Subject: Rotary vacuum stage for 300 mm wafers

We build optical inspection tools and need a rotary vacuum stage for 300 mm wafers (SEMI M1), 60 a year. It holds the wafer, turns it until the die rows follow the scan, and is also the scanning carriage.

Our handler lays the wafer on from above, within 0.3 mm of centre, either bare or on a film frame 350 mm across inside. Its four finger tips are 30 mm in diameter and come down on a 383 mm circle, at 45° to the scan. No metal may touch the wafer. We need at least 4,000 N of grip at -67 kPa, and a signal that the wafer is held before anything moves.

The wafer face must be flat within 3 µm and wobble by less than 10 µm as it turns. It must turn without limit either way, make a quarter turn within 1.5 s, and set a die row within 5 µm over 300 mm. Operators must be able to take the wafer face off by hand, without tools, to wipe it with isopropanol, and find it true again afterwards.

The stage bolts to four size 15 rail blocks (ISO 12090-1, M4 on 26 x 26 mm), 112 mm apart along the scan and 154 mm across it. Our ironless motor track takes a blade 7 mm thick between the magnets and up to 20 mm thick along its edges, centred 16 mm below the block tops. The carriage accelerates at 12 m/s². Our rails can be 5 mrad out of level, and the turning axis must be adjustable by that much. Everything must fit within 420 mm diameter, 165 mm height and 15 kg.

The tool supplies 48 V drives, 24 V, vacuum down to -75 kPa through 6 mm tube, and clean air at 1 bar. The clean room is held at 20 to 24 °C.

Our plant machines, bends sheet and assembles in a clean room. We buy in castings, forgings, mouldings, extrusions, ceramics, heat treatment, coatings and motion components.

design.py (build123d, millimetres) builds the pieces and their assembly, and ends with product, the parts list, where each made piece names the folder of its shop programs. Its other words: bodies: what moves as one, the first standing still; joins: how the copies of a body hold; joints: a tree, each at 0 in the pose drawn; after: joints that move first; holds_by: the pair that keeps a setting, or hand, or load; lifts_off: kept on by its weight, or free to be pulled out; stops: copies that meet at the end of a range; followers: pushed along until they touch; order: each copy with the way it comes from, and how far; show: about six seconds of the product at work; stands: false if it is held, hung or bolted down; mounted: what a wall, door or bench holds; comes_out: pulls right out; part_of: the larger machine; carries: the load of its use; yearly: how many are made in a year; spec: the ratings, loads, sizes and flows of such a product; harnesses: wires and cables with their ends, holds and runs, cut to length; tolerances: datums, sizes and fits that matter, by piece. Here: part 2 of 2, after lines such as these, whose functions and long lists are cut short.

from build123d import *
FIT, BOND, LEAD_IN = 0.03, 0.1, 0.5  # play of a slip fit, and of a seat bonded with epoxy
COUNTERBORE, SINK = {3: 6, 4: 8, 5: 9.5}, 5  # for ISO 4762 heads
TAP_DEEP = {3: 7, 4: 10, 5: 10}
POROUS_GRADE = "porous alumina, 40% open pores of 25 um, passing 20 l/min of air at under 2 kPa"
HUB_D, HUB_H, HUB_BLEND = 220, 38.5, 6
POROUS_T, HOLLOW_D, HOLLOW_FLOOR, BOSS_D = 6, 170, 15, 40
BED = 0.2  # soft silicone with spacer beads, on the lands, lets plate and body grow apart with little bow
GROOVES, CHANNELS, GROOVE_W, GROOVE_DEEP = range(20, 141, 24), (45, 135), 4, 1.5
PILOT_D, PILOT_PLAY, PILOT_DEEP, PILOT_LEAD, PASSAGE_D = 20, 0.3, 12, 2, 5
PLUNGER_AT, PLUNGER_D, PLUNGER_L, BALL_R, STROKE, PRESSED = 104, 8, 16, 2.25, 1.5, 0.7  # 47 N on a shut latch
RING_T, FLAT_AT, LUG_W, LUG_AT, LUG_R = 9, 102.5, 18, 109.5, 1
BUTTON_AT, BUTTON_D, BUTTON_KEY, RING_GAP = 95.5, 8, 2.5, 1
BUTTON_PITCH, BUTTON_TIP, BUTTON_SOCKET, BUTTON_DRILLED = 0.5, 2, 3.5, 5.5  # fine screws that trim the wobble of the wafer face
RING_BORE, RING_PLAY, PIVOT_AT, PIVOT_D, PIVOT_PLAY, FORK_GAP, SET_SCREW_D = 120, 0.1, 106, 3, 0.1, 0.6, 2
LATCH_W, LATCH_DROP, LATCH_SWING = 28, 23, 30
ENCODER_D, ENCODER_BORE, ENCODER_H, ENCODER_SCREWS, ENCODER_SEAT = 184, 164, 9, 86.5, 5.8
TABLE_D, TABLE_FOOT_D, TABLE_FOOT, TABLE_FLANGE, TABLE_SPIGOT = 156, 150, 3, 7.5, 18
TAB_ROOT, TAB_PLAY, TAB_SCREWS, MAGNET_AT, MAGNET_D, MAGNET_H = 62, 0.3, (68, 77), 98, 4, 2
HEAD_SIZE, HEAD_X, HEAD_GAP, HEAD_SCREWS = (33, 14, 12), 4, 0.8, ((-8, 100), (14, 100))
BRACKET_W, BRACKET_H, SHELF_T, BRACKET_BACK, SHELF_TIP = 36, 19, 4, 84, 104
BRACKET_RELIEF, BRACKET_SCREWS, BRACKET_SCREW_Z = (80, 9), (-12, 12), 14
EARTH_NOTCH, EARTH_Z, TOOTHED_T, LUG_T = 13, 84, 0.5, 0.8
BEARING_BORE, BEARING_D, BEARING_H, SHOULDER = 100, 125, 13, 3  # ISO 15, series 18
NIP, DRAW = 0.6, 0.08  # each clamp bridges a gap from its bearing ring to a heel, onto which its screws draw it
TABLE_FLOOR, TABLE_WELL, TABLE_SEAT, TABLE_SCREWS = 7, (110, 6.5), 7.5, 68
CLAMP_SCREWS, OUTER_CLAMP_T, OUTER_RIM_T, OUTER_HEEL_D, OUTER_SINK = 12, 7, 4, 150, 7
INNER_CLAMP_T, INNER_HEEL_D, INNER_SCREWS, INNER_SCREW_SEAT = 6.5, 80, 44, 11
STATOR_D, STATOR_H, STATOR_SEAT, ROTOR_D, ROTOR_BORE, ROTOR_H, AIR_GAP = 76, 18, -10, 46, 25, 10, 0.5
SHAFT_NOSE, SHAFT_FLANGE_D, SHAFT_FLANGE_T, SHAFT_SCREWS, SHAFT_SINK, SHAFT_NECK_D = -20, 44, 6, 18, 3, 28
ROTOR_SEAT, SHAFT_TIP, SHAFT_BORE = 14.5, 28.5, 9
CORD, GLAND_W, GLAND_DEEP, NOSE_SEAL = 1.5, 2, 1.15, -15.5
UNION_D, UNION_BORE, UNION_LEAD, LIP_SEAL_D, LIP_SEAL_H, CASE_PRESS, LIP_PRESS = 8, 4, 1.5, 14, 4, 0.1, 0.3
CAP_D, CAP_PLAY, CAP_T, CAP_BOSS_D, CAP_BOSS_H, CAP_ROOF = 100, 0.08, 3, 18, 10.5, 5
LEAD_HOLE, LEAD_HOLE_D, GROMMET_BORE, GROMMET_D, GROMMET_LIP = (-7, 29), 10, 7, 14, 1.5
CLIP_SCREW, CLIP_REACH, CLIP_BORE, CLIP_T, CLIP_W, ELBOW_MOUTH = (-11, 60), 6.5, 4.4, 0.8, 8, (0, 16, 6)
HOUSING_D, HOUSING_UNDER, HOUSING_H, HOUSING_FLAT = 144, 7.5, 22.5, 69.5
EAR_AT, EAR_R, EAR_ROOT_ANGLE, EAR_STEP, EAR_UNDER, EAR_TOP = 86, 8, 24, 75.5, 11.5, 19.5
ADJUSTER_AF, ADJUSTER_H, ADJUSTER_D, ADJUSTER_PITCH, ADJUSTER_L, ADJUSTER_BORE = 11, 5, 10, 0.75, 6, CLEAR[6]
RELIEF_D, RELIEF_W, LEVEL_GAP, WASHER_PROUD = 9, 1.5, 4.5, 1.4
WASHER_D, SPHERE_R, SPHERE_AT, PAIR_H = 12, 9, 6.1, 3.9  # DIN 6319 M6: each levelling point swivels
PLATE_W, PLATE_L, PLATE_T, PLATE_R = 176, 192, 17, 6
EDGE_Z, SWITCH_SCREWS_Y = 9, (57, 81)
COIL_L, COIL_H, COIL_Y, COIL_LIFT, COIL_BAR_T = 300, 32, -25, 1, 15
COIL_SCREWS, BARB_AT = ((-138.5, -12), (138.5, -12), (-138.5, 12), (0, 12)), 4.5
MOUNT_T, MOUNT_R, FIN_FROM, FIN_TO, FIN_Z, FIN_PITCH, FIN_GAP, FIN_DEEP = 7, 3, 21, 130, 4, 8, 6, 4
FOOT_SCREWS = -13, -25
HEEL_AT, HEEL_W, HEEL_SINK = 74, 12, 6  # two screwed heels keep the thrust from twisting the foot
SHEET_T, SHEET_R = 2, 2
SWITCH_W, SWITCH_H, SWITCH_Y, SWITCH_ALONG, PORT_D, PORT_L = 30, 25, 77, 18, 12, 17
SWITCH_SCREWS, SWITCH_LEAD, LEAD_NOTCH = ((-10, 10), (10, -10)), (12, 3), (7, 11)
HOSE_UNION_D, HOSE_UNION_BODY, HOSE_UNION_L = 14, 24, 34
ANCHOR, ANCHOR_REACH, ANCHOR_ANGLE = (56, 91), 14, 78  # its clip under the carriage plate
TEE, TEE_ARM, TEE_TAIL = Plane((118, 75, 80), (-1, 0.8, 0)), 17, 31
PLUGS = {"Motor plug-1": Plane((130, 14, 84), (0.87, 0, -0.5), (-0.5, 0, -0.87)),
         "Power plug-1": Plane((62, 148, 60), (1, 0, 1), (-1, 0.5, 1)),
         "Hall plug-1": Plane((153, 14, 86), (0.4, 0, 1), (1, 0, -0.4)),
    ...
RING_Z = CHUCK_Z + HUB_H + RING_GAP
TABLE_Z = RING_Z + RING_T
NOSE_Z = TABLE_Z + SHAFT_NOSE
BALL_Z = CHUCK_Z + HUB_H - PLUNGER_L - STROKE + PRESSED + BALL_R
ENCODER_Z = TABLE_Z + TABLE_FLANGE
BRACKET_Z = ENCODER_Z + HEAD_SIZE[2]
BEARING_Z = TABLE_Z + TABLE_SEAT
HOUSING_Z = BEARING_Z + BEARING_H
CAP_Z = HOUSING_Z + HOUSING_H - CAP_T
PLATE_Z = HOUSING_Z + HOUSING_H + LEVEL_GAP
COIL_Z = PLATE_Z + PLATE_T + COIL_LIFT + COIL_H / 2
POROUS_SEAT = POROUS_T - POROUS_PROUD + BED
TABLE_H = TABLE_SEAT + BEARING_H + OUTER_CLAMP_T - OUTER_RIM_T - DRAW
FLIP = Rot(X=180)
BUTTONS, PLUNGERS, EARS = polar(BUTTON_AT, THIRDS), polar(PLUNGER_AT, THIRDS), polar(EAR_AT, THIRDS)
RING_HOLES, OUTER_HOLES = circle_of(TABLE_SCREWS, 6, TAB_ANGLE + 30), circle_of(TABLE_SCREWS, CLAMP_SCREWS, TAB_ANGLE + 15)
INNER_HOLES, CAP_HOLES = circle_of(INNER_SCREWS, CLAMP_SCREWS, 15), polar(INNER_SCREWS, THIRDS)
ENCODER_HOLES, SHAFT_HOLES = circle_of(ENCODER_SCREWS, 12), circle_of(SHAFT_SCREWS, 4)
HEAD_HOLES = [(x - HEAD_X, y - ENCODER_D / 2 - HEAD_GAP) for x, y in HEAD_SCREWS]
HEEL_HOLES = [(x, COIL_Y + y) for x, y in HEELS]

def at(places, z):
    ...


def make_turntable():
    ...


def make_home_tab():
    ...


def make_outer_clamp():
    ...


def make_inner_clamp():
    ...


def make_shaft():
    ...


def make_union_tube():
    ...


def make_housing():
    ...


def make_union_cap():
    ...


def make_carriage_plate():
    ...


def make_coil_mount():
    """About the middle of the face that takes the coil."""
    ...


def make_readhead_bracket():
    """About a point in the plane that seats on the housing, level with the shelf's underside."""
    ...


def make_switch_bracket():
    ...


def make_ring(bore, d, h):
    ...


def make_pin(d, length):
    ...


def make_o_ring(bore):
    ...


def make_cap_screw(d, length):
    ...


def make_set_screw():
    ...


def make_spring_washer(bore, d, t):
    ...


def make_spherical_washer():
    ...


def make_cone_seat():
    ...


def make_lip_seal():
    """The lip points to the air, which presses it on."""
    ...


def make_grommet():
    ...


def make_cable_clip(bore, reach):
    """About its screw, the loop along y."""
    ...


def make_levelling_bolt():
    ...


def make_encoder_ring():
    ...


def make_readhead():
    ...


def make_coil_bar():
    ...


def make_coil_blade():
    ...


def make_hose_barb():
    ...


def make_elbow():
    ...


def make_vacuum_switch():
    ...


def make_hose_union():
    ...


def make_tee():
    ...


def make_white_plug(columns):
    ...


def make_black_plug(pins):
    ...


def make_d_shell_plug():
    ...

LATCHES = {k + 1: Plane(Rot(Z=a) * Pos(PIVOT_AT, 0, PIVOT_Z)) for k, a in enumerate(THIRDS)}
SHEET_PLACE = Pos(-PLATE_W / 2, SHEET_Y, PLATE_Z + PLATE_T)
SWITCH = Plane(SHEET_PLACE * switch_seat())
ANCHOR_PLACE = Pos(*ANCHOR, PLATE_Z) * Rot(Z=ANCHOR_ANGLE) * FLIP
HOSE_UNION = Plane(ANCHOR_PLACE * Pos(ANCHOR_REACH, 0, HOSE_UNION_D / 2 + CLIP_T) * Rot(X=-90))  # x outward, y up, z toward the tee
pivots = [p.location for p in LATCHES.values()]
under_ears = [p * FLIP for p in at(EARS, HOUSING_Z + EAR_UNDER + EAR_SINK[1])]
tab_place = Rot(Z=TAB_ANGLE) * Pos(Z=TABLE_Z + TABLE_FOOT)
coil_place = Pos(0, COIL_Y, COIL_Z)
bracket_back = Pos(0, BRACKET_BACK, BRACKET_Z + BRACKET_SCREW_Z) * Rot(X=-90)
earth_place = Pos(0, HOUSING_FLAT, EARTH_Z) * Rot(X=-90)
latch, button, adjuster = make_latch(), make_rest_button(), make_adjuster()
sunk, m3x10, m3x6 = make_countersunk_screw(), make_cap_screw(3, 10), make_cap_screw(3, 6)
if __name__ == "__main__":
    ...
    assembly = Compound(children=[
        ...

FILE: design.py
        *[p * Pos(Y=LATCH_W / 2) * Rot(X=90) * make_pin(PIVOT_D, LATCH_W) for p in pivots],  # Pivot pin
        *[p * Pos(Z=RING_T / 2) * make_set_screw() for p in pivots],  # Pivot set screw
        *[p * FLIP * make_cap_screw(4, 12) for p in at(RING_HOLES, RING_Z + SINK)],  # Ring screw
        Pos(Z=TABLE_Z) * make_turntable(),  # Turntable-1
        tab_place * Pos(TAB_ROOT, 0) * make_home_tab(),  # Home tab-1
        tab_place * Pos(MAGNET_AT, 0) * make_pin(MAGNET_D, MAGNET_H),  # Home magnet-1
        *[tab_place * Pos(r, 0) * FLIP * sunk for r in TAB_SCREWS],  # Tab screw
        Pos(Z=ENCODER_Z) * make_encoder_ring(),  # Encoder ring-1
        *[p * m3x10 for p in at(ENCODER_HOLES, ENCODER_Z + ENCODER_SEAT)],  # Encoder screw
        Pos(Z=TABLE_Z) * make_shaft(),  # Shaft-1
        *[p * FLIP * m3x10 for p in at(SHAFT_HOLES, TABLE_Z - TABLE_FLOOR + SHAFT_SINK)],  # Shaft screw
        Pos(Z=TABLE_Z + NOSE_SEAL) * make_o_ring(17.5),  # Chuck seal-1
        Pos(Z=NOSE_Z) * make_lip_seal(),  # Union seal-1
        Pos(Z=NOSE_Z) * make_union_tube(),  # Union tube-1
        Pos(Z=BEARING_Z) * make_ring(BEARING_BORE, 112.4, BEARING_H),  # Bearing inner ring-1
        Pos(Z=BEARING_Z) * make_ring(112.5, BEARING_D, BEARING_H),  # Bearing outer ring-1
        Pos(Z=HOUSING_Z) * make_outer_clamp(),  # Outer clamp-1
        *[p * FLIP * make_cap_screw(4, 20) for p in at(OUTER_HOLES, TABLE_Z + OUTER_SINK)],  # Outer clamp screw
        Pos(Z=BEARING_Z - INNER_CLAMP_T) * make_inner_clamp(),  # Inner clamp-1
        *[p * make_cap_screw(4, 30) for p in at(INNER_HOLES, HOUSING_Z + INNER_SCREW_SEAT)],  # Inner clamp screw
        Pos(Z=HOUSING_Z) * make_housing(),  # Housing-1
        Pos(Z=HOUSING_Z + STATOR_SEAT) * make_ring(ROTOR_D + 2 * AIR_GAP, STATOR_D, STATOR_H),  # Motor stator-1
        Pos(Z=TABLE_Z + ROTOR_SEAT) * make_ring(ROTOR_BORE, ROTOR_D, ROTOR_H),  # Motor rotor-1
        Pos(Z=CAP_Z) * make_union_cap(),  # Union cap-1
        *[p * sunk for p in at(CAP_HOLES, CAP_Z + CAP_T)],  # Cap screw
        Pos(Z=CAP_Z + CAP_T) * make_elbow(),  # Elbow fitting-1
        Pos(*LEAD_HOLE, CAP_Z) * make_grommet(),  # Grommet-1
        Pos(*CLIP_SCREW, CAP_Z + CAP_T) * make_cable_clip(CLIP_BORE, CLIP_REACH),  # Cable clip-1
        Pos(*CLIP_SCREW, CAP_Z + CAP_T + 2 * CLIP_T) * m3x6,  # Clip screw-1
        *[p * Rot(Z=30) * adjuster for p in at(EARS, PLATE_Z - WASHER_PROUD - ADJUSTER_H)],  # Adjuster
        *[p * make_spherical_washer() for p in at(EARS, PLATE_Z)],  # Seat washer
        *[p * make_cone_seat() for p in under_ears],  # Cone seat
        *[p * Pos(Z=PAIR_H) * make_spherical_washer() for p in under_ears],  # Bolt washer
        *[p * Pos(Z=PAIR_H) * make_levelling_bolt() for p in under_ears],  # Levelling bolt
        Pos(0, HOUSING_FLAT, BRACKET_Z) * make_readhead_bracket(),  # Readhead bracket-1
        *[bracket_back * Pos(x, 0, -SINK) * make_cap_screw(4, 16) for x in BRACKET_SCREWS],  # Bracket screw
        earth_place * make_spring_washer(4.3, 8, TOOTHED_T),  # Toothed washer-1
        earth_place * Pos(Z=TOOTHED_T + LUG_T) * make_cap_screw(4, 8),  # Earth screw-1
        Pos(HEAD_X, ENCODER_D / 2 + HEAD_GAP, BRACKET_Z) * make_readhead(),  # Readhead-1
        *[p * m3x10 for p in at(HEAD_SCREWS, BRACKET_Z + SHELF_T)],  # Readhead screw
        Pos(Z=PLATE_Z) * make_carriage_plate(),  # Carriage plate-1
        coil_place * make_coil_mount(),  # Coil mount-1
        *[Pos(0, COIL_Y + y, PLATE_Z + SINK) * FLIP * make_cap_screw(5, 20) for y in FOOT_SCREWS],  # Mount screw
        *[p * FLIP * make_cap_screw(3, 16) for p in at(HEEL_HOLES, PLATE_Z + HEEL_SINK)],  # Heel screw
        coil_place * make_coil_bar(),  # Linear motor bar-1
        coil_place * make_coil_blade(),  # Linear motor blade-1
        *[coil_place * Pos(x, SINK - MOUNT_T, z) * Rot(X=90) * make_cap_screw(5, 10) for x, z in COIL_SCREWS],  # Coil screw
        coil_place * Pos(COIL_L / 2, BARB_AT) * Rot(Y=90) * make_hose_barb(),  # Hose barb-1
        SHEET_PLACE * make_switch_bracket(),  # Switch bracket-1
        *[Pos(-PLATE_W / 2 - SHEET_T, y, PLATE_Z + EDGE_Z) * Rot(Y=-90) * make_cap_screw(4, 8) for y in SWITCH_SCREWS_Y],  # Edge screw
        SWITCH.location * make_vacuum_switch(),  # Vacuum switch-1
        *[SWITCH.location * p * m3x6 for p in at(SWITCH_SCREWS, SHEET_T)],  # Switch screw
        ANCHOR_PLACE * make_cable_clip(HOSE_UNION_D, ANCHOR_REACH),  # Union clip-1
        ANCHOR_PLACE * Pos(Z=2 * CLIP_T) * m3x6,  # Clip screw-2
        HOSE_UNION.location * make_hose_union(),  # Hose union-1
        TEE.location * make_tee(),  # Tee fitting-1
        PLUGS["Motor plug-1"].location * make_white_plug(5),  # Motor plug-1
        PLUGS["Signal plug-1"].location * make_white_plug(4),  # Signal plug-1
        PLUGS["Power plug-1"].location * make_white_plug(2),  # Power plug-1
        PLUGS["Earth plug-1"].location * make_white_plug(2),  # Earth plug-1
        PLUGS["Hall plug-1"].location * make_black_plug(5),  # Hall plug-1
        PLUGS["Switch plug-1"].location * make_black_plug(6),  # Switch plug-1
        PLUGS["Encoder plug-1"].location * make_d_shell_plug(),  # Encoder plug-1
    ])


def copies(name, count):
    return [f"{name}-{k + 1}" for k in range(count)]


def made(folder, finish, material="aluminium 6061-T6", **more):
    return {"folder": folder, "material": material, "finish": finish, **more}


def bought(name, finish="stainless steel", **more):
    return {"bought": name, "finish": finish, **more}


def thread(male, d, pitch, start, end):
    return {"male": male, "d": d, "pitch": pitch, "from": start, "to": end}


def fit(d, z, size, **more):
    return {"at": (d / 2, 0, z), "size": size, **more}


def level(d, z, place, **more):
    return {"at": (d / 2, 0, z), "place": place, **more}


def put(what, way=(0, 0, 1), travel=40):
    return {"put": [what] if isinstance(what, str) else what, "from": way, "travel": travel}


BELOW, REAR, FRONT, LEFT = (0, 0, -1), (0, 1, 0), (0, -1, 0), (-1, 0, 0)
BLACK = "#1c1b1b anodised aluminium"
BEARING = "crossed roller bearing 100x125x13, preloaded, cleanroom grease"
TORQUE_MOTOR = "frameless brushless torque motor 76 x 18, 48 V 40 W 0.8 Nm, with Hall sensors and thermistor"
PLUNGER = "spring ball plunger M8 x 16, stainless, 36 to 60 N over 1.5 mm, with thread lock patch"
LINEAR_MOTOR = "ironless linear motor coil 220 N 4 A 150 W, air cooled, with Hall sensors and thermistor"
OPEN = {f"latch {k}": LATCH_SWING for k in LATCHES}


def plug(name, kind, **more):
    return {"on": name, "drawn": name, "by": kind, "at": PLUGS[name].origin, "out": -PLUGS[name].z_dir, **more}


def end(copy, kind, place, way):
    return {"on": copy, "by": kind, "at": place, "out": way}


def tie(*place):
    return {"tie": "Hose union-1", "at": HOSE_UNION.from_local_coords(place), "along": HOSE_UNION.z_dir}


def cores(nets, colours, amps, first=1):
    return [[net, str(k), str(k), colour, amps] for k, (net, colour) in enumerate(zip(nets.split(), colours.split()), first)]


def wires(source, target, nets, colours, size, amps, first=1, pin=1):
    return [[net, f"{source}.{first + k}", f"{target}.{pin + k}", f"{size} {colour}", amps]
            for k, (net, colour) in enumerate(zip(nets.split(), colours.split()))]


COIL_POWER = "XU XV XW PE", "red white black green-yellow"
COIL_SIGNALS = "X5V X0V XH1 XH2 XH3 XT1 XT2 XSCREEN", "red black yellow blue green orange white grey"
SAME_EARTH = "pin 4 is PE in both and they share no other, so a swap is harmless"  # all other plugs differ in size
HARNESSES = [  # amplifiers, fuses, pump and vacuum valve are the tool's
    {"name": "Linear motor",  # the power cable's screen is joined to PE
     "ends": {"coil": {**end("Linear motor bar-1", "lead", (COIL_L / 2, COIL_Y + 12, COIL_Z + 9), (1, 0, 0)), "pitch": 1, "row": BELOW},
              "boot": {"by": "strip", "at": (91, 128, 65), "along": (-0.7, 0.7, -0.1)},
              "P1": plug("Power plug-1", "Mini-Fit 2x2", keyed=SAME_EARTH), "P2": plug("Signal plug-1", "Mini-Fit 2x4")},
     "holds": {"tie": {"tie": "Tee fitting-1", "at": TEE.origin + (3, 14, -11), "along": (-0.6, 0.8, 0)}},
     "runs": [["coil", 178, (180, 6, 120), (156, 42, 80), "tie", 50, "boot"], ["boot", 50, (72, 143, 53), "P1"], ["boot", 52, (64, 134, 66), "P2"]],
     "cables": [{"kind": "4x0.5 screened cable", "d": 6, "from": "coil", "to": "boot", "cores": cores(*COIL_POWER, 4)},
                {"kind": "8x0.14 screened cable", "d": 4.5, "from": "coil", "to": "boot", "cores": cores(*COIL_SIGNALS, 0.02, 5)}],
     "wires": [*wires("boot", "P1", *COIL_POWER, "0.5 mm2", 4), *wires("boot", "P2", *COIL_SIGNALS, "0.14 mm2", 0.02, 5)]},
    # Only the stator's leads pass the grommet; earth and switch leads are tied in later, and the four housings go on last
    {"name": "Rotary stage", "after": "Clip screw-1",
     "ends": {"stator": {**end("Motor stator-1", "lead", (*LEAD_HOLE, HOUSING_Z + STATOR_SEAT + STATOR_H), (0, 0, 1)), "pitch": 1, "row": (1, 0, 0)},
              "lug": {**end("Earth screw-1", "ring M4", (0, HOUSING_FLAT + TOOTHED_T, EARTH_Z), (0.1, 0.7, 0.7)), "row": REAR},
              "switch": {**end("Vacuum switch-1", "JST PH 3", SWITCH.from_local_coords((*SWITCH_LEAD, 4)), SWITCH.z_dir), "row": REAR},
              "P3": plug("Motor plug-1", "Mini-Fit 2x5", fitted_in_place=True), "P4": plug("Hall plug-1", "SL 5", fitted_in_place=True),
              "P5": plug("Earth plug-1", "Mini-Fit 2x2", fitted_in_place=True, keyed=SAME_EARTH),
              "P6": plug("Switch plug-1", "SL 6", fitted_in_place=True)},
     "holds": {"clip": {"by": "Cable clip-1", "along": REAR,
                        "at": Vector(*CLIP_SCREW, CAP_Z + CAP_T) + (CLIP_REACH, 0, CLIP_BORE / 2 + CLIP_T)},
               "rear": {"at": (30, 118, 94), "along": (1, 0.2, -0.1)}, "tie": tie(11, 0, 8),
               "side": {"at": (108, 102, 84), "along": (0.8, -0.6, 0)}, "fork": {"at": (138, 52, 90), "along": (0.2, -1, 0.2)}},
     "runs": [["stator", 50, (*LEAD_HOLE, 91), (-7, 39, 99), "clip", 80, (-5, 92, 99), "rear"],
              ["lug", 56, "rear"], ["switch", 138, (-45, 98, 76), (0, 112, 84), "rear"], ["rear", 40, "tie"],
              {"via": ["tie", 42, "side"], "cover": "white ties"}, {"via": ["side", 64, "fork"], "cover": "grey sleeve"},
              ["fork", 55, (140, 24, 98), "P3"], ["fork", 90, (118, 28, 88), (122, 14, 97), "P4"], ["side", 68, (131, 76, 84), "P5"], ["side", 47, "P6"]],
     "wires": [*wires("stator", "P3", "TU TV TW", "red white black", "AWG22", 1.5),
               *wires("stator", "P4", "T5V T0V TH1 TH2 TH3", "red black yellow orange green", "AWG26", 0.02, 4),
               *wires("stator", "P3", "TT1 TT2", "brown blue", "AWG26", 0.02, 9, 9),
               *[["PE", "lug.1", pin, "AWG18 green-yellow"] for pin in ("P3.4", "P5.4")]],
     "cables": [{"kind": "3x0.14 grey cable", "d": 3.5, "from": "switch", "to": "P6", "cores": cores("+24V 0V GRIP", "brown blue black", 0.04)}]},
    {"name": "Encoder",  # the screen is clamped in the plug's metal hood
     "ends": {"head": end("Readhead-1", "lead", (HEAD_X + HEAD_SIZE[0] / 2, 102, BRACKET_Z - 5), (1, 0, 0)), "P7": plug("Encoder plug-1", "D-sub 15")},
     "holds": {"tie": tie(2.5, -9.5, 9)},
     "runs": [["head", 52, "tie", 45, "P7"]],
     "cables": [{"kind": "8x0.08 screened cable", "d": 4, "from": "head", "to": "P7",
                 "cores": cores("E5V E0V A+ A- B+ B- Z+ Z-", "brown white green yellow blue red violet grey", 0.12)}]},
    {"name": "Chuck hose", "after": "Elbow fitting-1",
     "ends": {"elbow": end("Elbow fitting-1", "fitting", Vector(ELBOW_MOUTH) + (0, 0, CAP_Z + CAP_T), REAR),
              "union": {**end("Hose union-1", "fitting", HOSE_UNION.offset(-HOSE_UNION_L / 2).origin, -HOSE_UNION.z_dir), "after": "Clip screw-2"}},
     "runs": [["elbow", 118, (6, 70, 99), (16, 102, 94), "union"]],
     "cables": [{"kind": "black PU hose 6x4", "d": 6, "from": "elbow", "to": "union"}]},
    {"name": "Tee hose",
     "ends": {"union": end("Hose union-1", "fitting", HOSE_UNION.offset(HOSE_UNION_L / 2).origin, HOSE_UNION.z_dir),
              "tee": end("Tee fitting-1", "fitting", TEE.origin + TEE.x_dir * TEE_ARM, TEE.x_dir)},
     "runs": [["union", 36, "tee"]],
     "cables": [{"kind": "black PU hose 6x4", "d": 6, "from": "union", "to": "tee"}]},
    {"name": "Switch hose",  # pushed into the switch as in service
     "ends": {"tee": end("Tee fitting-1", "fitting", TEE.origin - (0, 0, TEE_TAIL), BELOW),
              "switch": end("Vacuum switch-1", "fitting", SWITCH.offset(PORT_L).origin, SWITCH.z_dir)},
     "holds": {"tie": tie(-5, -8.5, -8)},
     "runs": [["tee", 160, (128, 84, 33), (134, 94, 50), (105, 96, 70), "tie", 138, (20, 100, 82), (-30, 92, 86), "switch"]],
     "cables": [{"kind": "black PU hose 4x2.5", "d": 4, "from": "tee", "to": "switch"}]},
]

product = {
    "name": "Rotary vacuum stage for 300 mm wafer inspection",
    "yearly": 60,
    "part_of": "wafer inspection tool",
    "stands": False,
    "mounted": ["Carriage plate-1"],  # in use the other way up, bolted to the tool's four rail blocks
    "pieces": {
        "Chuck body": made("chuck_body", "#6f6040 anodised aluminium"),
        "Porous plate": made("porous_plate", "#e4e1d6 ceramic", "ceramic Al2O3", grade=POROUS_GRADE),
        "Interface ring": made("interface_ring", "#66645a anodised aluminium", threads=[
            thread(False, BUTTON_D, BUTTON_PITCH, (x, y, RING_T), (x, y, 0)) for x, y in BUTTONS]),
        "Rest button": made("rest_button", "stainless steel", "stainless steel 303", threads=[
            thread(True, BUTTON_D, BUTTON_PITCH, (0, 0, RING_T), (0, 0, -RING_GAP))]),
        "Latch": made("latch", "stainless steel", "stainless steel 420"),
        "Turntable": made("turntable", BLACK),
        "Home tab": made("home_tab", BLACK),
        "Outer clamp": made("outer_clamp", BLACK),
        "Inner clamp": made("inner_clamp", BLACK),
        "Shaft": made("shaft", "stainless steel", "stainless steel 304"),
        "Housing": made("housing", BLACK, threads=[
            thread(False, ADJUSTER_D, ADJUSTER_PITCH, (x, y, EAR_TOP), (x, y, EAR_UNDER)) for x, y in EARS]),
        "Union cap": made("union_cap", BLACK),
        "Union tube": made("union_tube", "stainless steel", "stainless steel 420"),
        "Adjuster": made("adjuster", "brass", "brass C360", threads=[
            thread(True, ADJUSTER_D, ADJUSTER_PITCH, (0, 0, -RELIEF_W), (0, 0, -ADJUSTER_L))]),
        "Carriage plate": made("carriage_plate", "#2e2624 anodised aluminium"),
        "Coil mount": made("coil_mount", BLACK),
        "Readhead bracket": made("readhead_bracket", BLACK),
        "Switch bracket": made("switch_bracket", "stainless steel", "stainless steel 304"),
        "Bearing inner ring": bought(BEARING, "steel", grams=230),
        "Bearing outer ring": bought(BEARING, "steel", grams=270),
        "Motor stator": bought(TORQUE_MOTOR, "copper", grams=280),
        "Motor rotor": bought(TORQUE_MOTOR, "steel", grams=85),
        "Plunger": bought(PLUNGER, grams=4, threads=[thread(True, PLUNGER_D, 1.25, (0, 0, 0), (0, 0, -PLUNGER_L))]),
        "Plunger ball": bought(PLUNGER, grams=0.4),
        # Bar and blade are one rigid coil; its magnet track and its travel are the tool's
        "Linear motor bar": bought(LINEAR_MOTOR, "#5d554c anodised aluminium", material="aluminium", grams=300, threads=[
            *[thread(False, 5, 0.8, (x, 0, z), (x, TAP_DEEP[5], z)) for x, z in COIL_SCREWS],
            thread(False, 5, 0.8, (COIL_L / 2, BARB_AT, 0), (COIL_L / 2 - 6, BARB_AT, 0))]),
        "Linear motor blade": bought(LINEAR_MOTOR, "#2f3134 plastic", material="epoxy", grams=750),
        "Encoder ring": bought("optical encoder ring 184 x 164 x 9, 20 um pitch", "chrome", material="stainless steel", grams=370),
        "Readhead": bought("optical encoder readhead 5 V 0.6 W with magnetic reference sensor", "nickel", grams=11,
                           threads=[thread(False, 3, 0.5, (x, y, 0), (x, y, -8)) for x, y in HEAD_HOLES]),
        "Vacuum switch": bought("digital vacuum switch 0 to -101 kPa, 24 V 1 W, 4 mm push-in port", "#dcd8c8 plastic", grams=43,
                                threads=[thread(False, 3, 0.5, (x, y, 0), (x, y, -6)) for x, y in SWITCH_SCREWS]),  # metal inserts
        "Elbow fitting": bought("push-in elbow fitting M5 for 6 mm tube", "nickel", grams=5,
                                threads=[thread(True, 5, 0.8, (0, 0, 0), (0, 0, -4))]),
        "Hose barb": bought("hose barb M5 for 4 mm bore", "brass", material="brass", grams=2,
                            threads=[thread(True, 5, 0.8, (0, 0, 0), (0, 0, -4))]),
        "Tee fitting": bought("push-in tee fitting for 6 mm tube, with 4 mm reducer", "#c9c4b4 plastic", grams=9),
        "Hose union": bought("push-in bulkhead union for 6 mm tube", "brass", material="brass", grams=18),
        "Motor plug": bought("Mini-Fit 2x5 plug", "#eeeadc plastic", grams=5),
        "Signal plug": bought("Mini-Fit 2x4 plug", "#eeeadc plastic", grams=4),
        **dict.fromkeys(("Power plug", "Earth plug"), bought("Mini-Fit 2x2 plug", "#eeeadc plastic", grams=2)),
        "Hall plug": bought("SL 5 plug", "black plastic", grams=1),
        "Switch plug": bought("SL 6 plug", "black plastic", grams=1),
        "Encoder plug": bought("D-sub 15 plug with metal hood", "nickel", grams=35),
        "Chuck seal": bought("ORING 17.5x1.5", "black rubber", material="rubber FKM"),
        "Union seal": bought("PTFE rotary lip seal 8x14x4 for vacuum, dry running, in a stainless case", material="PTFE", grams=1, flexible=True),
        "Home magnet": bought("MAGNET 4x2", "nickel"),
        "Face pin": bought("ISO2338 3x8"),
        "Pivot pin": bought("ISO2338 3x28"),
        "Wave washer": bought("DIN137 M3"),
        "Grommet": bought("grommet, bore 7, for a hole of 10 in a wall of 3", "black rubber", material="rubber FKM", grams=0.8),
        "Cable clip": bought("nylon P-clip for a bundle of 4", "#eeeadc plastic", material="PA6", grams=0.3),
        "Union clip": bought("nylon P-clip for 14", "#eeeadc plastic", material="PA6", grams=0.6),
        "Index pin": bought("ISO2338 5x14"),
        "Levelling bolt": bought("ISO4017 M6x30"),  # tightened to 5 Nm
        **dict.fromkeys(("Seat washer", "Bolt washer"), bought("spherical washer DIN 6319 C 6.4", material="stainless steel", grams=1)),
        "Cone seat": bought("conical seat washer DIN 6319 D 7.1", material="stainless steel", grams=1.4),
        "Toothed washer": bought("toothed lock washer DIN 6798 A 4.3", material="stainless steel", grams=0.1),
        # All but the earth, switch and clip screws go in with low-outgassing thread lock
        "Pivot set screw": bought("ISO4026 M2x3"),
        **dict.fromkeys(("Tab screw", "Cap screw"), bought("ISO10642 M3x8")),
        **dict.fromkeys(("Switch screw", "Clip screw"), bought("ISO4762 M3x6")),
        **dict.fromkeys(("Encoder screw", "Shaft screw", "Readhead screw"), bought("ISO4762 M3x10")),
        "Heel screw": bought("ISO4762 M3x16"),
        **dict.fromkeys(("Earth screw", "Edge screw"), bought("ISO4762 M4x8")),
        "Ring screw": bought("ISO4762 M4x12"),
        "Bracket screw": bought("ISO4762 M4x16"),
        "Outer clamp screw": bought("ISO4762 M4x20"),  # both clamps are tightened crosswise to 1.5 Nm
        "Inner clamp screw": bought("ISO4762 M4x30"),
        "Coil screw": bought("ISO4762 M5x10"),
        "Mount screw": bought("ISO4762 M5x20"),
    },
    "bodies": {
        "carriage": ["Carriage plate-1"],
        "table": ["Turntable-1", "Interface ring-1", "Index pin-1", "Home tab-1", "Home magnet-1", "Encoder ring-1", "Shaft-1",
                  "Chuck seal-1", "Bearing outer ring-1", "Outer clamp-1", "Motor rotor-1", *copies("Rest button", 3),
                  *copies("Pivot pin", 3), *copies("Pivot set screw", 3), *copies("Wave washer", 6), *copies("Ring screw", 6),
                  *copies("Tab screw", 2), *copies("Encoder screw", 12), *copies("Shaft screw", 4), "Union seal-1",
                  *copies("Outer clamp screw", CLAMP_SCREWS)],
        "chuck": ["Chuck body-1", "Porous plate-1", *copies("Face pin", 2), *copies("Plunger", 3)],
        **{f"latch {k}": [f"Latch-{k}"] for k in LATCHES},
        **{f"ball {k}": [f"Plunger ball-{k}"] for k in LATCHES},
    },
    "joins": [  # low-outgassing silicone for the plate; epoxy for magnet and stator; retaining compound for the rest
        ["Porous plate-1", "Chuck body-1", "glue"], ["Home magnet-1", "Home tab-1", "glue"],
        ["Motor stator-1", "Housing-1", "glue"], ["Motor rotor-1", "Shaft-1", "glue"],
        *[[pin, "Chuck body-1", "glue"] for pin in copies("Face pin", 2)],
        ["Index pin-1", "Interface ring-1", "glue"], ["Union tube-1", "Union cap-1", "glue"], ["Union seal-1", "Shaft-1", "press"],
        ["Hose union-1", "Union clip-1", "clamp"],
    ],
    "joints": [  # adjusters (0.9 either way, locked by their bolts) and rest buttons (set once, then locked) stand as fixed
        {"name": "theta", "type": "hinge", "on": "carriage", "moves": "table", "at": (0, 0, BEARING_Z + BEARING_H / 2), "axis": (0, 0, 1)},
        *[{"name": f"latch {k}", "type": "hinge", "on": "table", "moves": f"latch {k}", "at": p.origin, "axis": -p.y_dir,
           "range": [0, LATCH_SWING], "holds_by": [f"Plunger ball-{k}", f"Latch-{k}"]} for k, p in LATCHES.items()],
        # In the tool the chuck is on top: unlatched, it lies on its buttons and lifts off its pilot
        {"name": "chuck change", "type": "slide", "on": "table", "moves": "chuck", "at": (0, 0, RING_Z), "axis": BELOW,
         "range": [0, 25], "after": OPEN, "comes_out": True, "lifts_off": True, "holds_by": ["Latch-1", "Plunger ball-1"]},
        *[{"name": f"plunger {k}", "type": "slide", "on": "chuck", "moves": f"ball {k}", "at": (x, y, BALL_Z), "axis": (0, 0, 1),
           "range": [-PRESSED, STROKE - PRESSED]} for k, (x, y) in enumerate(PLUNGERS, 1)],
    ],
    "followers": [{"joint": f"plunger {k}", "between": [f"Plunger ball-{k}", f"Latch-{k}"], "toward": -1} for k in LATCHES],
    "stops": [
        *[{"joint": f"latch {k}", "at": 0, "between": [f"Latch-{k}", "Chuck body-1"]} for k in LATCHES],
        *[{"joint": f"latch {k}", "at": LATCH_SWING, "between": [f"Latch-{k}", "Interface ring-1"]} for k in LATCHES],
        {"joint": "chuck change", "at": 0, "between": ["Chuck body-1", "Rest button-1"]},
    ],
    "order": [
        {"put": ["Turntable-1"]},
        put("Home tab-1", BELOW), put(["Home magnet-1", *copies("Tab screw", 2)], BELOW),
        put("Encoder ring-1"), put(copies("Encoder screw", 12)),  # clocked to the bearing seat within 0.01 before tightening
        put("Shaft-1"), put(copies("Shaft screw", 4), BELOW),
        {"group": "housing", "steps": [
            {"put": ["Housing-1"]}, put(copies("Adjuster", 3)), put(copies("Cone seat", 3), BELOW), put(copies("Bolt washer", 3), BELOW),
            put(copies("Levelling bolt", 3), BELOW), put(copies("Seat washer", 3)), put("Outer clamp-1", BELOW),
            put(["Bearing inner ring-1", "Bearing outer ring-1"], BELOW), put("Inner clamp-1", BELOW),
            put(copies("Inner clamp screw", CLAMP_SCREWS))]},
        put("@housing"), put(copies("Outer clamp screw", CLAMP_SCREWS), BELOW),
        put(["Motor stator-1", "Motor rotor-1"]),  # with a shim in the air gap until both bonds have set
        {"group": "cap", "steps": [{"put": ["Union cap-1"]}, put("Union tube-1", BELOW)]},
        put("@cap", travel=90), put(copies("Cap screw", 3)),  # with a bush in the seal's seat until the tube's bond has set
        put("Union seal-1", BELOW), put("Elbow fitting-1"), put(["Grommet-1", "Cable clip-1"]), put("Clip screw-1"),
        {"group": "interface", "steps": [
            {"put": ["Interface ring-1"]}, put(["Index pin-1", *copies("Rest button", 3)], BELOW)]},
        put("@interface", BELOW), put(copies("Ring screw", 6), BELOW), put("Chuck seal-1", BELOW),
        {"group": "chuck", "steps": [
            {"put": ["Chuck body-1"]}, put("Porous plate-1", BELOW), put(copies("Face pin", 2), BELOW),
            *[put([f"Plunger-{k}", f"Plunger ball-{k}"]) for k in LATCHES]]},  # each ball is set to a gauge from the vees, and greased
        put("@chuck", BELOW),  # once it is latched, the buttons are trimmed until its face runs true within 0.005, then thread lock is wicked in
        *[put([f"Wave washer-{k}", f"Wave washer-{k + 3}"], p.x_dir) for k, p in LATCHES.items()],
        *[{"put": [f"Latch-{k}"], "path": [BELOW, p.x_dir * 40]} for k, p in LATCHES.items()],  # lifted against the ball, then pinned
        *[put(f"Pivot pin-{k}", p.y_dir) for k, p in LATCHES.items()], put(copies("Pivot set screw", 3)),
        put(["Readhead bracket-1", "Toothed washer-1"], REAR), put([*copies("Bracket screw", 2), "Earth screw-1"], REAR),
        put("Readhead-1", REAR), put(copies("Readhead screw", 2)),
        {"group": "carriage", "steps": [
            {"put": ["Coil mount-1"]}, put(["Linear motor bar-1", "Linear motor blade-1"], REAR),
            put(copies("Coil screw", 3), FRONT), {"put": ["Coil screw-4"], "path": [(0, -11, 0), (0, 0, 20)]},
            put("Hose barb-1", (1, 0, 0)), put("Carriage plate-1", BELOW),
            put([*copies("Mount screw", 2), *copies("Heel screw", 2)], BELOW)]},
        put("@carriage"),
        {"group": "anchor", "steps": [{"put": ["Union clip-1"]}, put("Hose union-1", HOSE_UNION.z_dir)]},
        put("@anchor", REAR), put("Clip screw-2", BELOW, 10),
        {"group": "switch", "steps": [
            {"put": ["Switch bracket-1"]}, put("Vacuum switch-1", -SWITCH.z_dir), put(copies("Switch screw", 2), SWITCH.z_dir, 8)]},
        put("@switch", LEFT), put(copies("Edge screw", 2), LEFT),

        *[put(name, p.z_dir, 4) for name, p in PLUGS.items()], put("Tee fitting-1", (0, 0, 1), 10),
    ],
    "harnesses": HARNESSES,
    "tolerances": {
        "Chuck body": {"datums": [(HUB_D / 2 - 5, 0, HUB_H), (PILOT_D / 2, 0, HUB_H - 6)],
                       "features": [fit(PILOT_D, HUB_H - 6, "H8", ra=0.8), level(64, POROUS_SEAT, 0.03)]},
        "Porous plate": {"datums": [(0, 0, POROUS_T)], "features": [level(0, 0, 0.01, ra=0.1)]},
        "Interface ring": {"datums": [(TABLE_SCREWS, 0, RING_T), (RING_BORE / 2, 0, 4)],
                           "features": [fit(RING_BORE, 4, "JS8"), level(2 * TABLE_SCREWS, 0, 0.02),
                                        *[{"at": (x, y, 4), "position": 0.05} for x, y in BUTTONS],
                                        *[{"at": p.from_local_coords((0, 5, -RING_Z)), "size": "H7", "position": 0.1} for p in LATCHES.values()]]},
        "Latch": {"general": "ISO 2768-fH"},
        "Turntable": {"datums": [(BEARING_D / 2 - 1, 0, TABLE_SEAT), (BEARING_D / 2, 0, TABLE_SEAT + 5)],
                      "features": [fit(BEARING_D, TABLE_SEAT + 5, "H6", ra=0.8), fit(PILOT_D, -3, "H7"), fit(RING_BORE - RING_PLAY, -3, "js8"),
                                   fit(ENCODER_BORE - FIT, TABLE_FLANGE + 5, "js6"), level(TABLE_FOOT_D - 2, 0, 0.02), level(TABLE_D - 3, TABLE_H, 0.02)]},
        "Outer clamp": {"datums": [(BEARING_D / 2 - 1, 0, 0)], "features": [level(TABLE_D - 3, OUTER_CLAMP_T - OUTER_RIM_T, 0.02)]},
        "Housing": {"datums": [(BEARING_BORE / 2 + 1, 0, 0), (BEARING_BORE / 2, 0, -5)],
                    "features": [fit(BEARING_BORE, -5, "h6", ra=0.8), fit(CAP_D, HOUSING_H - 2, "H7"), level(INNER_HEEL_D - 4, DRAW - BEARING_H, 0.02)]},
        "Shaft": {"features": [fit(PILOT_D - FIT, -3, "js6"), fit(ROTOR_BORE - FIT, ROTOR_SEAT + 5, "h6"), fit(LIP_SEAL_D, SHAFT_NOSE + 2, "H8")]},
        "Union cap": {"features": [fit(UNION_D, -5, "H7")]},
        "Union tube": {"features": [fit(UNION_D - FIT, 5, "js6", ra=0.2)]},
    },
    "carries": [{"on": ["Porous plate-1"], "newtons": 1.3, "way": (0, 0, 1)}],  # a wafer
    "spec": {
        "size": [380, 380, 147], "wafer": 300, "mbar": 250, "range_c": [20, 24], "rpm": 60, "volts": 48, "watts": 190,
        "vacuum": ["Chuck body-1", "Porous plate-1", "Shaft-1", "Union tube-1", "Union cap-1"],
        "mates": [["Porous plate-1", "wafer chuck 300", (0, 0, 0), BELOW]],
        # The vacuum goes on from the grooves through the plate's pores to the wafer
        "flows": [{"of": "air", "bar": -0.75, "in": Vector(ELBOW_MOUTH) + (0, -2, CAP_Z + CAP_T), "bore": 2.5,
                   "out": (GROOVES[-1], 0, POROUS_T + BED + GROOVE_DEEP / 2)}],
        "work": [{"drive": "theta", "by": "motor", "out": "theta", "travel": 360, "newtons": 400, "rated": 800},
                 {"drive": "latch 1", "by": "finger", "out": "latch 1", "travel": LATCH_SWING}],
        "loads": [{"on": "Linear motor blade-1", "newtons": 220, "way": (1, 0, 0)}, {"joint": "theta", "newton_metres": 2.4},
                  {"on": "Chuck body-1", "newtons": 100, "way": (1, 0, 0)}],
    },
    "show": [{"move": {"theta": 200}, "seconds": 2.5}, {"move": {"theta": 0}, "seconds": 2},
             {"move": OPEN, "seconds": 0.8}, {"move": dict.fromkeys(OPEN, 0), "seconds": 0.7}],
}
